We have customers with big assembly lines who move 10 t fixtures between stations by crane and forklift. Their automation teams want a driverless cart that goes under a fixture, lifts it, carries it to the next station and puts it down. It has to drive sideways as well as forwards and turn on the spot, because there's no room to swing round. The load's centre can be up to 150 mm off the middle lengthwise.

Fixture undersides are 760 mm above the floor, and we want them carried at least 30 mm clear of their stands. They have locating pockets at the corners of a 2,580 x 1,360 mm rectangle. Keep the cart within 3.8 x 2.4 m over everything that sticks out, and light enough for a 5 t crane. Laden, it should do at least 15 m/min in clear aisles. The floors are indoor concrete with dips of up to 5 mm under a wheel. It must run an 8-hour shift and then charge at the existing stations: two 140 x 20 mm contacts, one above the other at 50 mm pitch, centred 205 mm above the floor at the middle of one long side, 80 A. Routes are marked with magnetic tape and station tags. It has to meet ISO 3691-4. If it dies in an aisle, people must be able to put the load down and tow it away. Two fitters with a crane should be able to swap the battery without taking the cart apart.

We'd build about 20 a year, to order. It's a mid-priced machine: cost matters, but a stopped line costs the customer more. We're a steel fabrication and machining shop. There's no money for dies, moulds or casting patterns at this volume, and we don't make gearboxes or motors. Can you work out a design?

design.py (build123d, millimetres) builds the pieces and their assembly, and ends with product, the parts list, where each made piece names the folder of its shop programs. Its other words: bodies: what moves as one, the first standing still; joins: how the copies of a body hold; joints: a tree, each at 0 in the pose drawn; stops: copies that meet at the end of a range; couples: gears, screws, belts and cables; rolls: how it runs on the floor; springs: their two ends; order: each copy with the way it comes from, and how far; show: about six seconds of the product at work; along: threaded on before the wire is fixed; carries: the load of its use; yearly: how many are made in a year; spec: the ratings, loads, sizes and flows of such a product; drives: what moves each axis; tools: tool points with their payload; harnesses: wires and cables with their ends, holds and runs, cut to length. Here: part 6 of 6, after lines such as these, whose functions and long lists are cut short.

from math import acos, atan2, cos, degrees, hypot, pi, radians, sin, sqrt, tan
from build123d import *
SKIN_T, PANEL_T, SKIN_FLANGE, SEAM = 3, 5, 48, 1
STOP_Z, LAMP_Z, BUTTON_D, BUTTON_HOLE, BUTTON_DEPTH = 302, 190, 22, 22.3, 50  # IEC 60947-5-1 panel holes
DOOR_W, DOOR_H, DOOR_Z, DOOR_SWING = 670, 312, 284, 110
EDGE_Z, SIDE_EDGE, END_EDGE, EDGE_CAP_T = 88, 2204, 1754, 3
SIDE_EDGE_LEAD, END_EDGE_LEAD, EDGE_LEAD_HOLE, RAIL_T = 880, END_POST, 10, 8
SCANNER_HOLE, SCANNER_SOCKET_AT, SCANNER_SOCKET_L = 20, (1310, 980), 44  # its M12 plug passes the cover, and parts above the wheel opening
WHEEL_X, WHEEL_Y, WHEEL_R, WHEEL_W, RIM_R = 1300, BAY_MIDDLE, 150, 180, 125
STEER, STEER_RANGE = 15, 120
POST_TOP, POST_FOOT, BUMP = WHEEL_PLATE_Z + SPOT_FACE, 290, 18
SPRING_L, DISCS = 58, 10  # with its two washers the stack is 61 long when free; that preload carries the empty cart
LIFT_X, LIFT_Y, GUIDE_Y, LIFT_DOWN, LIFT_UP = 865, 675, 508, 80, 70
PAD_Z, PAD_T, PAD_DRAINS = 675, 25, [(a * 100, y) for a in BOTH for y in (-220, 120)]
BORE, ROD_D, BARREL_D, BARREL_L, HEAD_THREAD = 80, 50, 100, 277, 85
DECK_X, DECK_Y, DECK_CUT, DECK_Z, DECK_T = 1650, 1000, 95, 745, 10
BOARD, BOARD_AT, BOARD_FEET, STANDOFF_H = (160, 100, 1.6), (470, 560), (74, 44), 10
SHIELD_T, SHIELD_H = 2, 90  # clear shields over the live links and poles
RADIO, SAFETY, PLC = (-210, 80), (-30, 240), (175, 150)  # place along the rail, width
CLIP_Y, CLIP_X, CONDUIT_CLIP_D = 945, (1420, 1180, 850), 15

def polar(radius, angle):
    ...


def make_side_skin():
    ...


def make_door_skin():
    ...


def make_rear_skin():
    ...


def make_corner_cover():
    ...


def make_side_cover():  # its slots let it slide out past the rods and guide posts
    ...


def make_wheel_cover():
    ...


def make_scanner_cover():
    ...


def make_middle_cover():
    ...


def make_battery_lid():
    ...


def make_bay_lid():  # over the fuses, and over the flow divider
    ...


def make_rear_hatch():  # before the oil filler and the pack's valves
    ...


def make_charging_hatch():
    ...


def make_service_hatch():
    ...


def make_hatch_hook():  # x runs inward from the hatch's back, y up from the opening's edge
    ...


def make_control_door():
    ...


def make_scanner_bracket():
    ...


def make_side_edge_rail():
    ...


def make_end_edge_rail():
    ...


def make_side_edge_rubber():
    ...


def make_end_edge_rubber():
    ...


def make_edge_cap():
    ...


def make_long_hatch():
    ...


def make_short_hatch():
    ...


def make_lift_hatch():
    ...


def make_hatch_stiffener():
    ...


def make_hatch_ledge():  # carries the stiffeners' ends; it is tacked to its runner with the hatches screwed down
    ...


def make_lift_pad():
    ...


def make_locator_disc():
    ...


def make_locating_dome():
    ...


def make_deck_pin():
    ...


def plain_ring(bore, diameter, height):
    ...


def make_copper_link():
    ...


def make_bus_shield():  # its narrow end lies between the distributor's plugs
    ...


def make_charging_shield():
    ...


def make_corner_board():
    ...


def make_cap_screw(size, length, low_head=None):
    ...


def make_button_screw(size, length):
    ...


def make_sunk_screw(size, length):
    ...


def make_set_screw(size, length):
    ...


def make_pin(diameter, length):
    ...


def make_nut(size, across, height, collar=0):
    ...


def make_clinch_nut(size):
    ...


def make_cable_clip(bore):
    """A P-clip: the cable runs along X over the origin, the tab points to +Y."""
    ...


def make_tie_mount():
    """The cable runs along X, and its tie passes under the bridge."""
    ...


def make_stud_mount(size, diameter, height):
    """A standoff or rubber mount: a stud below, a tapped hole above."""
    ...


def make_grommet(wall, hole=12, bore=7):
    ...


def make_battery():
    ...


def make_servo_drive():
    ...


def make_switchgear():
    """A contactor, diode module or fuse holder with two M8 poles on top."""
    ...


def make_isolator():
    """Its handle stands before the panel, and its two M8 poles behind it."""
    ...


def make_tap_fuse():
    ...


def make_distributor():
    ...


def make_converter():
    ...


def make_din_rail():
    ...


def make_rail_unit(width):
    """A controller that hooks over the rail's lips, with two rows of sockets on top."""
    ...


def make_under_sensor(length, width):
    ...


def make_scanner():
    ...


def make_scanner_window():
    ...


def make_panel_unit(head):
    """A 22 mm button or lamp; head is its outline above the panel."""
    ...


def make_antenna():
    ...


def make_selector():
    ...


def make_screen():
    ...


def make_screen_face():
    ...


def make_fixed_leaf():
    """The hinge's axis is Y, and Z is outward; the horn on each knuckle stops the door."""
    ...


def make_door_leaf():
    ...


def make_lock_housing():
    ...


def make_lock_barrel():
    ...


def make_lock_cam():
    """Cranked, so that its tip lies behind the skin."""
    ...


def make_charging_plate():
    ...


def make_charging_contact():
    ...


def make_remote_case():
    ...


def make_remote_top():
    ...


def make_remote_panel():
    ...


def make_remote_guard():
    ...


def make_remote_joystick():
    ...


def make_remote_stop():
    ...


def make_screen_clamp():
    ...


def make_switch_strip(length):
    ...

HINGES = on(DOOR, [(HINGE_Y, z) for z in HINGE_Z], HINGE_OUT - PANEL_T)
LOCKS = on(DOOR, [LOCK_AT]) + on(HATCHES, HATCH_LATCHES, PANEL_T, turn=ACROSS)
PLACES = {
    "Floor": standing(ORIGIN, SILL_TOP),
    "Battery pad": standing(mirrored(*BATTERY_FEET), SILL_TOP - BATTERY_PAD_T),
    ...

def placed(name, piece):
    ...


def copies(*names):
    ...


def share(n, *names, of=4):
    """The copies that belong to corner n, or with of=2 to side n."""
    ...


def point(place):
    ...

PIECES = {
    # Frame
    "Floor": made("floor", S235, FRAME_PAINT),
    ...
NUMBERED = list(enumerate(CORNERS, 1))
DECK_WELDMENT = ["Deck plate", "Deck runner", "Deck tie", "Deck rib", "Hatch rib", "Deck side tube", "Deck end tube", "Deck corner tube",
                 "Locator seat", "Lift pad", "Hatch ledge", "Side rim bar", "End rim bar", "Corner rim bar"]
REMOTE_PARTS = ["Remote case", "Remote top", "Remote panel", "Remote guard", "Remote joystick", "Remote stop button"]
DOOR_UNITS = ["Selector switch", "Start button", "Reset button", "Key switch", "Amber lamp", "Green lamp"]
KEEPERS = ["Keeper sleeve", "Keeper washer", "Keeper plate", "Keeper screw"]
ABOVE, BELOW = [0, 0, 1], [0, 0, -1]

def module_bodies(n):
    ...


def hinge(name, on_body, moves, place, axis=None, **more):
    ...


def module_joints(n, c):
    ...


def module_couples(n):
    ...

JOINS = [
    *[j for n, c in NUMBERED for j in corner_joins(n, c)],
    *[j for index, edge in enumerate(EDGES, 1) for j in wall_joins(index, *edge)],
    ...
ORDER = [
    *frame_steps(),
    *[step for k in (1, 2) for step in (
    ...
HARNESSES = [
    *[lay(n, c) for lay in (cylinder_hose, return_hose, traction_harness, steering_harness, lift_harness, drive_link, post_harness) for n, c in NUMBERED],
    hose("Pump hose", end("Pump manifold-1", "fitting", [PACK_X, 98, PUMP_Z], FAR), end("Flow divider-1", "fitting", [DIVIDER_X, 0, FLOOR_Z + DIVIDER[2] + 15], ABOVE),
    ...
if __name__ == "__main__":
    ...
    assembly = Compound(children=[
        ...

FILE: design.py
        *placed("Long hatch", make_long_hatch()),  # Long hatch
        *placed("Short hatch", make_short_hatch()),  # Short hatch
        *placed("Hatch stiffener", make_hatch_stiffener()),  # Hatch stiffener
        *placed("Hatch ledge", make_hatch_ledge()),  # Hatch ledge
        *placed("Hatch plug", make_set_screw(12, DECK_T)),  # Hatch plug
        *placed("Lift hatch", make_lift_hatch()),  # Lift hatch
        *placed("Lift pad", make_lift_pad()),  # Lift pad
        *placed("Deck screw", make_sunk_screw(8, 20)),  # Deck screw
        *placed("Dome disc", make_locator_disc()),  # Dome disc
        *placed("Pin disc", make_locator_disc()),  # Pin disc
        *placed("Disc screw", make_sunk_screw(8, 30)),  # Disc screw
        *placed("Locating dome", make_locating_dome()),  # Locating dome
        *placed("Deck pin", make_deck_pin()),  # Deck pin
        *placed("Remote case", make_remote_case()),  # Remote case
        *placed("Remote top", make_remote_top()),  # Remote top
        *placed("Remote panel", make_remote_panel()),  # Remote panel
        *placed("Remote guard", make_remote_guard()),  # Remote guard
        *placed("Remote joystick", make_remote_joystick()),  # Remote joystick
        *placed("Remote stop button", make_remote_stop()),  # Remote stop button

        *placed("Side skin", make_side_skin()),  # Side skin
        *placed("Door skin", make_door_skin()),  # Door skin
        *placed("Rear skin", make_rear_skin()),  # Rear skin
        *placed("Charging hatch", make_charging_hatch()),  # Charging hatch
        *placed("Service hatch", make_service_hatch()),  # Service hatch
        *placed("Hatch hook", make_hatch_hook()),  # Hatch hook
        *placed("Rear hatch", make_rear_hatch()),  # Rear hatch
        *placed("Corner cover", make_corner_cover()),  # Corner cover
        *placed("Side cover", make_side_cover()),  # Side cover
        *placed("Middle cover", make_middle_cover()),  # Middle cover
        *placed("Wheel cover", make_wheel_cover()),  # Wheel cover
        *placed("Scanner cover", make_scanner_cover()),  # Scanner cover
        *placed("Battery lid", make_battery_lid()),  # Battery lid
        *placed("Bay lid", make_bay_lid()),  # Bay lid
        *placed("Scanner bracket", make_scanner_bracket()),  # Scanner bracket
        *placed("Antenna", make_antenna()),  # Antenna
        *placed("Antenna nut", make_nut(BUTTON_D, 27, 5)),  # Antenna nut
        *placed("Skin screw", make_button_screw(5, 10)),  # Skin screw
        *placed("Flange screw", make_button_screw(6, 12)),  # Flange screw
        *placed("Corner screw", make_button_screw(5, 10)),  # Corner screw
        *placed("Cover screw", make_button_screw(6, 12)),  # Cover screw
        *placed("Hatch screw", make_button_screw(6, 16)),  # Hatch screw
        *placed("Hatch nut", make_clinch_nut(6)),  # Hatch nut
        *placed("Lid screw", make_button_screw(6, 12)),  # Lid screw
        *placed("Lid nut", make_clinch_nut(6)),  # Lid nut
        *placed("Rear hatch screw", make_button_screw(6, 12)),  # Rear hatch screw
        *placed("Rear hatch nut", make_clinch_nut(6)),  # Rear hatch nut
        *placed("Charging plate", make_charging_plate()),  # Charging plate
        *placed("Charging contact", make_charging_contact()),  # Charging contact
        *placed("Contact screw", make_sunk_screw(4, 16)),  # Contact screw
        *placed("Charging plate screw", make_button_screw(6, 20)),  # Charging plate screw
        *placed("Lock housing", make_lock_housing()),  # Lock housing
        *placed("Lock barrel", make_lock_barrel()),  # Lock barrel
        *placed("Lock nut", make_nut(BUTTON_D, 27, 5)),  # Lock nut
        *placed("Lock cam", make_lock_cam()),  # Lock cam
        *placed("Cam screw", make_button_screw(6, 10)),  # Cam screw
        *placed("Control door", make_control_door()),  # Control door
        *placed("Fixed leaf", make_fixed_leaf()),  # Fixed leaf
        *placed("Door leaf", make_door_leaf()),  # Door leaf
        *placed("Hinge screw", make_sunk_screw(5, 20)),  # Hinge screw
        *placed("Leaf screw", make_sunk_screw(5, 12)),  # Leaf screw
        *placed("Touchscreen", make_screen()),  # Touchscreen
        *placed("Screen face", make_screen_face()),  # Screen face
        *placed("Screen clamp", make_screen_clamp()),  # Screen clamp
        *placed("Selector switch", make_selector()),  # Selector switch
        *placed("Start button", make_panel_unit([(14.5, 0), (14.5, 10), (11, 10), (11, 13, 1)])),  # Start button
        *placed("Reset button", make_panel_unit([(14.5, 0), (14.5, 10), (11, 10), (11, 13, 1)])),  # Reset button
        *placed("Key switch", make_selector()),  # Key switch
        *placed("Amber lamp", make_panel_unit([(15, 0), (15, 18, 6)])),  # Amber lamp
        *placed("Green lamp", make_panel_unit([(15, 0), (15, 18, 6)])),  # Green lamp
        *placed("Door nut", make_nut(BUTTON_D, 27, 5)),  # Door nut
        *placed("Tie mount", make_tie_mount()),  # Tie mount
        *placed("Stop disc", plain_ring(BUTTON_HOLE, 65, 1.5)),  # Stop disc
        *placed("Emergency stop button", make_panel_unit([(15, 0), (15, 12), (11, 12), (11, 20), (21, 20), (21, 34, 7)])),  # Emergency stop button
        *placed("Corner lamp", make_panel_unit([(27, 0), (27, 6), (26, 6), (26, 34, 22)])),  # Corner lamp
        *placed("Corner nut", make_nut(BUTTON_D, 27, 5)),  # Corner nut
        *placed("Bracket screw", make_button_screw(5, 10)),  # Bracket screw
        *placed("Bracket nut", make_clinch_nut(5)),  # Bracket nut
        *placed("Laser scanner", make_scanner()),  # Laser scanner
        *placed("Scanner window", make_scanner_window()),  # Scanner window
        *placed("Scanner screw", make_button_screw(5, 10)),  # Scanner screw
        *placed("Grommet", make_grommet(SKIN_T, SCANNER_HOLE)),  # Grommet
        *placed("Scanner socket", make_pin(CONDUIT_CLIP_D, SCANNER_SOCKET_L)),  # Scanner socket
        *placed("Socket clip", make_cable_clip(CONDUIT_CLIP_D)),  # Socket clip
        *placed("Socket clip screw", make_button_screw(6, 10)),  # Socket clip screw
        *placed("Side edge rail", make_side_edge_rail()),  # Side edge rail
        *placed("Side edge rubber", make_side_edge_rubber()),  # Side edge rubber
        *placed("Side switch strip", make_switch_strip(SIDE_EDGE)),  # Side switch strip
        *placed("End edge rail", make_end_edge_rail()),  # End edge rail
        *placed("End edge rubber", make_end_edge_rubber()),  # End edge rubber
        *placed("End switch strip", make_switch_strip(END_EDGE)),  # End switch strip
        *placed("Edge grommet", plain_ring(7, EDGE_LEAD_HOLE + 0.5, 54)),  # Edge grommet
        *placed("Edge screw", make_sunk_screw(5, 20)),  # Edge screw
        *placed("Edge cap", make_edge_cap()),  # Edge cap

        *placed("Battery", make_battery()),  # Battery
        *placed("Battery screw", make_cap_screw(10, 25)),  # Battery screw
        *placed("Servo drive", make_servo_drive()),  # Servo drive
        *placed("Contactor", make_switchgear()),  # Contactor
        *placed("Charging contactor", make_switchgear()),  # Charging contactor
        *placed("Charging diode", make_switchgear()),  # Charging diode
        *placed("Isolator", make_isolator()),  # Isolator
        *placed("Isolator screw", make_button_screw(5, 10)),  # Isolator screw
        *placed("Recovery switch", make_selector()),  # Recovery switch
        *placed("Recovery socket", make_panel_unit([(15, 0), (15, 4), (12, 4), (12, 20, 2)])),  # Recovery socket
        *placed("Recovery nut", make_nut(BUTTON_D, 27, 5)),  # Recovery nut
        *placed("Main fuse", make_switchgear()),  # Main fuse
        *placed("Distributor", make_distributor()),  # Distributor
        *placed("Converter", make_converter()),  # Converter
        *placed("Unit screw", make_cap_screw(6, 12)),  # Unit screw
        *placed("Copper link", make_copper_link()),  # Copper link
        *placed("Link screw", make_cap_screw(8, 16)),  # Link screw
        *placed("Tap fuse", make_tap_fuse()),  # Tap fuse
        *placed("Tap bolt", make_cap_screw(8, 30)),  # Tap bolt
        *placed("Pole screw", make_cap_screw(8, 16)),  # Pole screw
        *placed("Shield pillar", make_stud_mount(6, 16, SHIELD_H)),  # Shield pillar
        *placed("Bus shield", make_bus_shield()),  # Bus shield
        *placed("Charging shield", make_charging_shield()),  # Charging shield
        *placed("Shield screw", make_button_screw(6, 12)),  # Shield screw
        *placed("Mounting rail", make_din_rail()),  # Mounting rail
        *placed("Rail screw", make_button_screw(6, 10)),  # Rail screw
        *placed("Radio receiver", make_rail_unit(RADIO[1])),  # Radio receiver
        *placed("Safety controller", make_rail_unit(SAFETY[1])),  # Safety controller
        *placed("Vehicle controller", make_rail_unit(PLC[1])),  # Vehicle controller
        *placed("Standoff", make_stud_mount(3, 6, STANDOFF_H)),  # Standoff
        *placed("Corner board", make_corner_board()),  # Corner board
        *placed("Board screw", make_cap_screw(3, 6)),  # Board screw
        *placed("Guidance sensor", make_under_sensor(180, 30)),  # Guidance sensor
        *placed("Tag reader", make_under_sensor(110, 80)),  # Tag reader
        *placed("Sensor screw", make_cap_screw(6, 20)),  # Sensor screw
        *placed("Cable clip", make_cable_clip(CONDUIT_CLIP_D)),  # Cable clip
        *placed("Clip screw", make_button_screw(6, 10)),  # Clip screw
    ])

RELIEF, HOLD_DOWN = 10, 3  # MPa under the pistons, and over them
LIFT_PEAK = round(pi * (RELIEF * BORE ** 2 - HOLD_DOWN * (BORE ** 2 - ROD_D ** 2)), -3)
SPIN = degrees(atan2(WHEEL_X, WHEEL_Y))  # the wheels' angle for turning on the spot
product = {
    "name": "Omnidirectional 10 t lifting AGV (heavy-duty mobile robot)",
    "yearly": 20,
    "pieces": PIECES,
    "bodies": {
        "frame": ["Floor-1"],
        "deck": copies(*DECK_WELDMENT, *REMOTE_PARTS, "Long hatch", "Short hatch", "Hatch stiffener", "Lift hatch", "Deck screw", "Dome disc",
                       "Pin disc", "Disc screw", "Locating dome", "Deck pin", "Piston", "Piston seal", "Piston wear ring", "Piston rod",
                       "Rod head", "Rod seat", *KEEPERS, "Guide post", "Post socket", "Socket screw", "Hatch plug"),
        **{name: members for n, _ in NUMBERED for name, members in module_bodies(n).items()},
        "door": copies("Control door", "Door leaf", "Leaf screw", "Touchscreen", "Screen face", "Screen clamp", *DOOR_UNITS, "Door nut", "Tie mount")
        + ["Lock housing-1", "Lock nut-1"],
        "lock": ["Lock barrel-1", "Lock cam-1", "Cam screw-1"],
    },
    "joins": JOINS,
    "joints": [
        {"name": "lift", "type": "slide", "on": "frame", "moves": "deck", "at": [0, 0, PAD_Z], "axis": ABOVE, "range": [-LIFT_DOWN, LIFT_UP]},
        *[joint for n, c in NUMBERED for joint in module_joints(n, c)],
        hinge("door", "frame", "door", HINGES[0], BELOW, range=[0, DOOR_SWING], after={"lock": 90}),
        # Stops inside the lock end its turn at 90 degrees
        hinge("lock", "door", "lock", LOCKS[0], holds_by=["Lock housing-1", "Lock barrel-1"]),
    ],
    "stops": [
        {"joint": "lift", "at": -LIFT_DOWN, "between": ["Post socket-1", "Guide housing-1"]},
        {"joint": "lift", "at": LIFT_UP, "between": ["Piston-1", "Cylinder head-1"]},
        *[{"joint": f"suspension {n}", "at": 0, "between": [f"Post sleeve-{4 * n}", f"Rebound washer-{4 * n}"]} for n, _ in NUMBERED],
        *[{"joint": f"suspension {n}", "at": BUMP, "between": [f"Post sleeve-{4 * n}", f"Spring post-{4 * n}"]} for n, _ in NUMBERED],
        {"joint": "door", "at": 0, "between": ["Control door-1", "Door skin-1"]},
        {"joint": "door", "at": DOOR_SWING, "between": ["Door leaf-1", "Fixed leaf-1"]},
    ],
    "couples": [couple for n, _ in NUMBERED for couple in module_couples(n)],
    "springs": [{"copy": f"Disc spring stack-{k + 1}", "from": [f"carrier {k // 4 + 1}", point(place)], "to": ["frame", point(place * Pos(0, 0, SPRING_L))]}
                for k, place in enumerate(PLACES["Disc spring stack"])],
    "rolls": {"along": [*polar(1, STEER), 0], "wheels": [[f"wheel {n}", f"Tyre-{n}"] for n, _ in NUMBERED]},
    "drives": [
        # Rated where the pressure sensors stop the pump (11 t and the deck), peak at the relief setting (4.9 t on a tyre).
        {"joint": "lift", "by": ["Cylinder base-1", "Piston-1"], "rated": 121000, "peak": LIFT_PEAK, "speed": 10, "brake": True},
        # The servo drives' current limits set these peaks. A laden tyre scrubs round on the spot at 1,130 N m, and at 1,900 under 4.8 t on a rough floor.
        *[{"joint": f"steer {n}", "by": share(n, "Steering motor", "Steering rotor"), "rated": 1500, "peak": 2100, "speed": 24} for n, _ in NUMBERED],
        *[{"joint": f"wheel {n}", "by": share(n, "Traction motor", "Traction rotor"), "rated": 430, "peak": 650, "speed": 127, "brake": True} for n, _ in NUMBERED],
    ],
    "tools": [{"on": "Long hatch-1", "at": [0, 0, DECK_Z], "payload_kg": 10000}],
    "carries": [{"on": copies("Deck plate", "Long hatch", "Short hatch"), "newtons": 98100}],
    "harnesses": HARNESSES,
    "order": ORDER,
    "show": [
        {"move": {"lift": -LIFT_DOWN}, "seconds": 1},
        {"move": {"roll": 700}, "seconds": 1.5},
        {"move": {"lift": LIFT_UP}, "seconds": 1.5},
        {"move": {f"steer {n}": -c[0] * c[1] * SPIN - STEER for n, c in NUMBERED}, "seconds": 1},
        {"move": {f"steer {n}": 90 - STEER for n, _ in NUMBERED}, "seconds": 1},
        {"move": {f"steer {n}": 0 for n, _ in NUMBERED}, "seconds": 0.8},
        {"move": {"roll": 0}, "seconds": 1.5},
        {"move": {"lift": 0}, "seconds": 0.7},
    ],
    "spec": {"grams": 4000000, "volts": 51.2, "watts": 2000, "run_hours": 8,
             "loads": [{"in": f"Cylinder barrel-{n}", "bar": 10 * RELIEF} for n, _ in NUMBERED]},
}
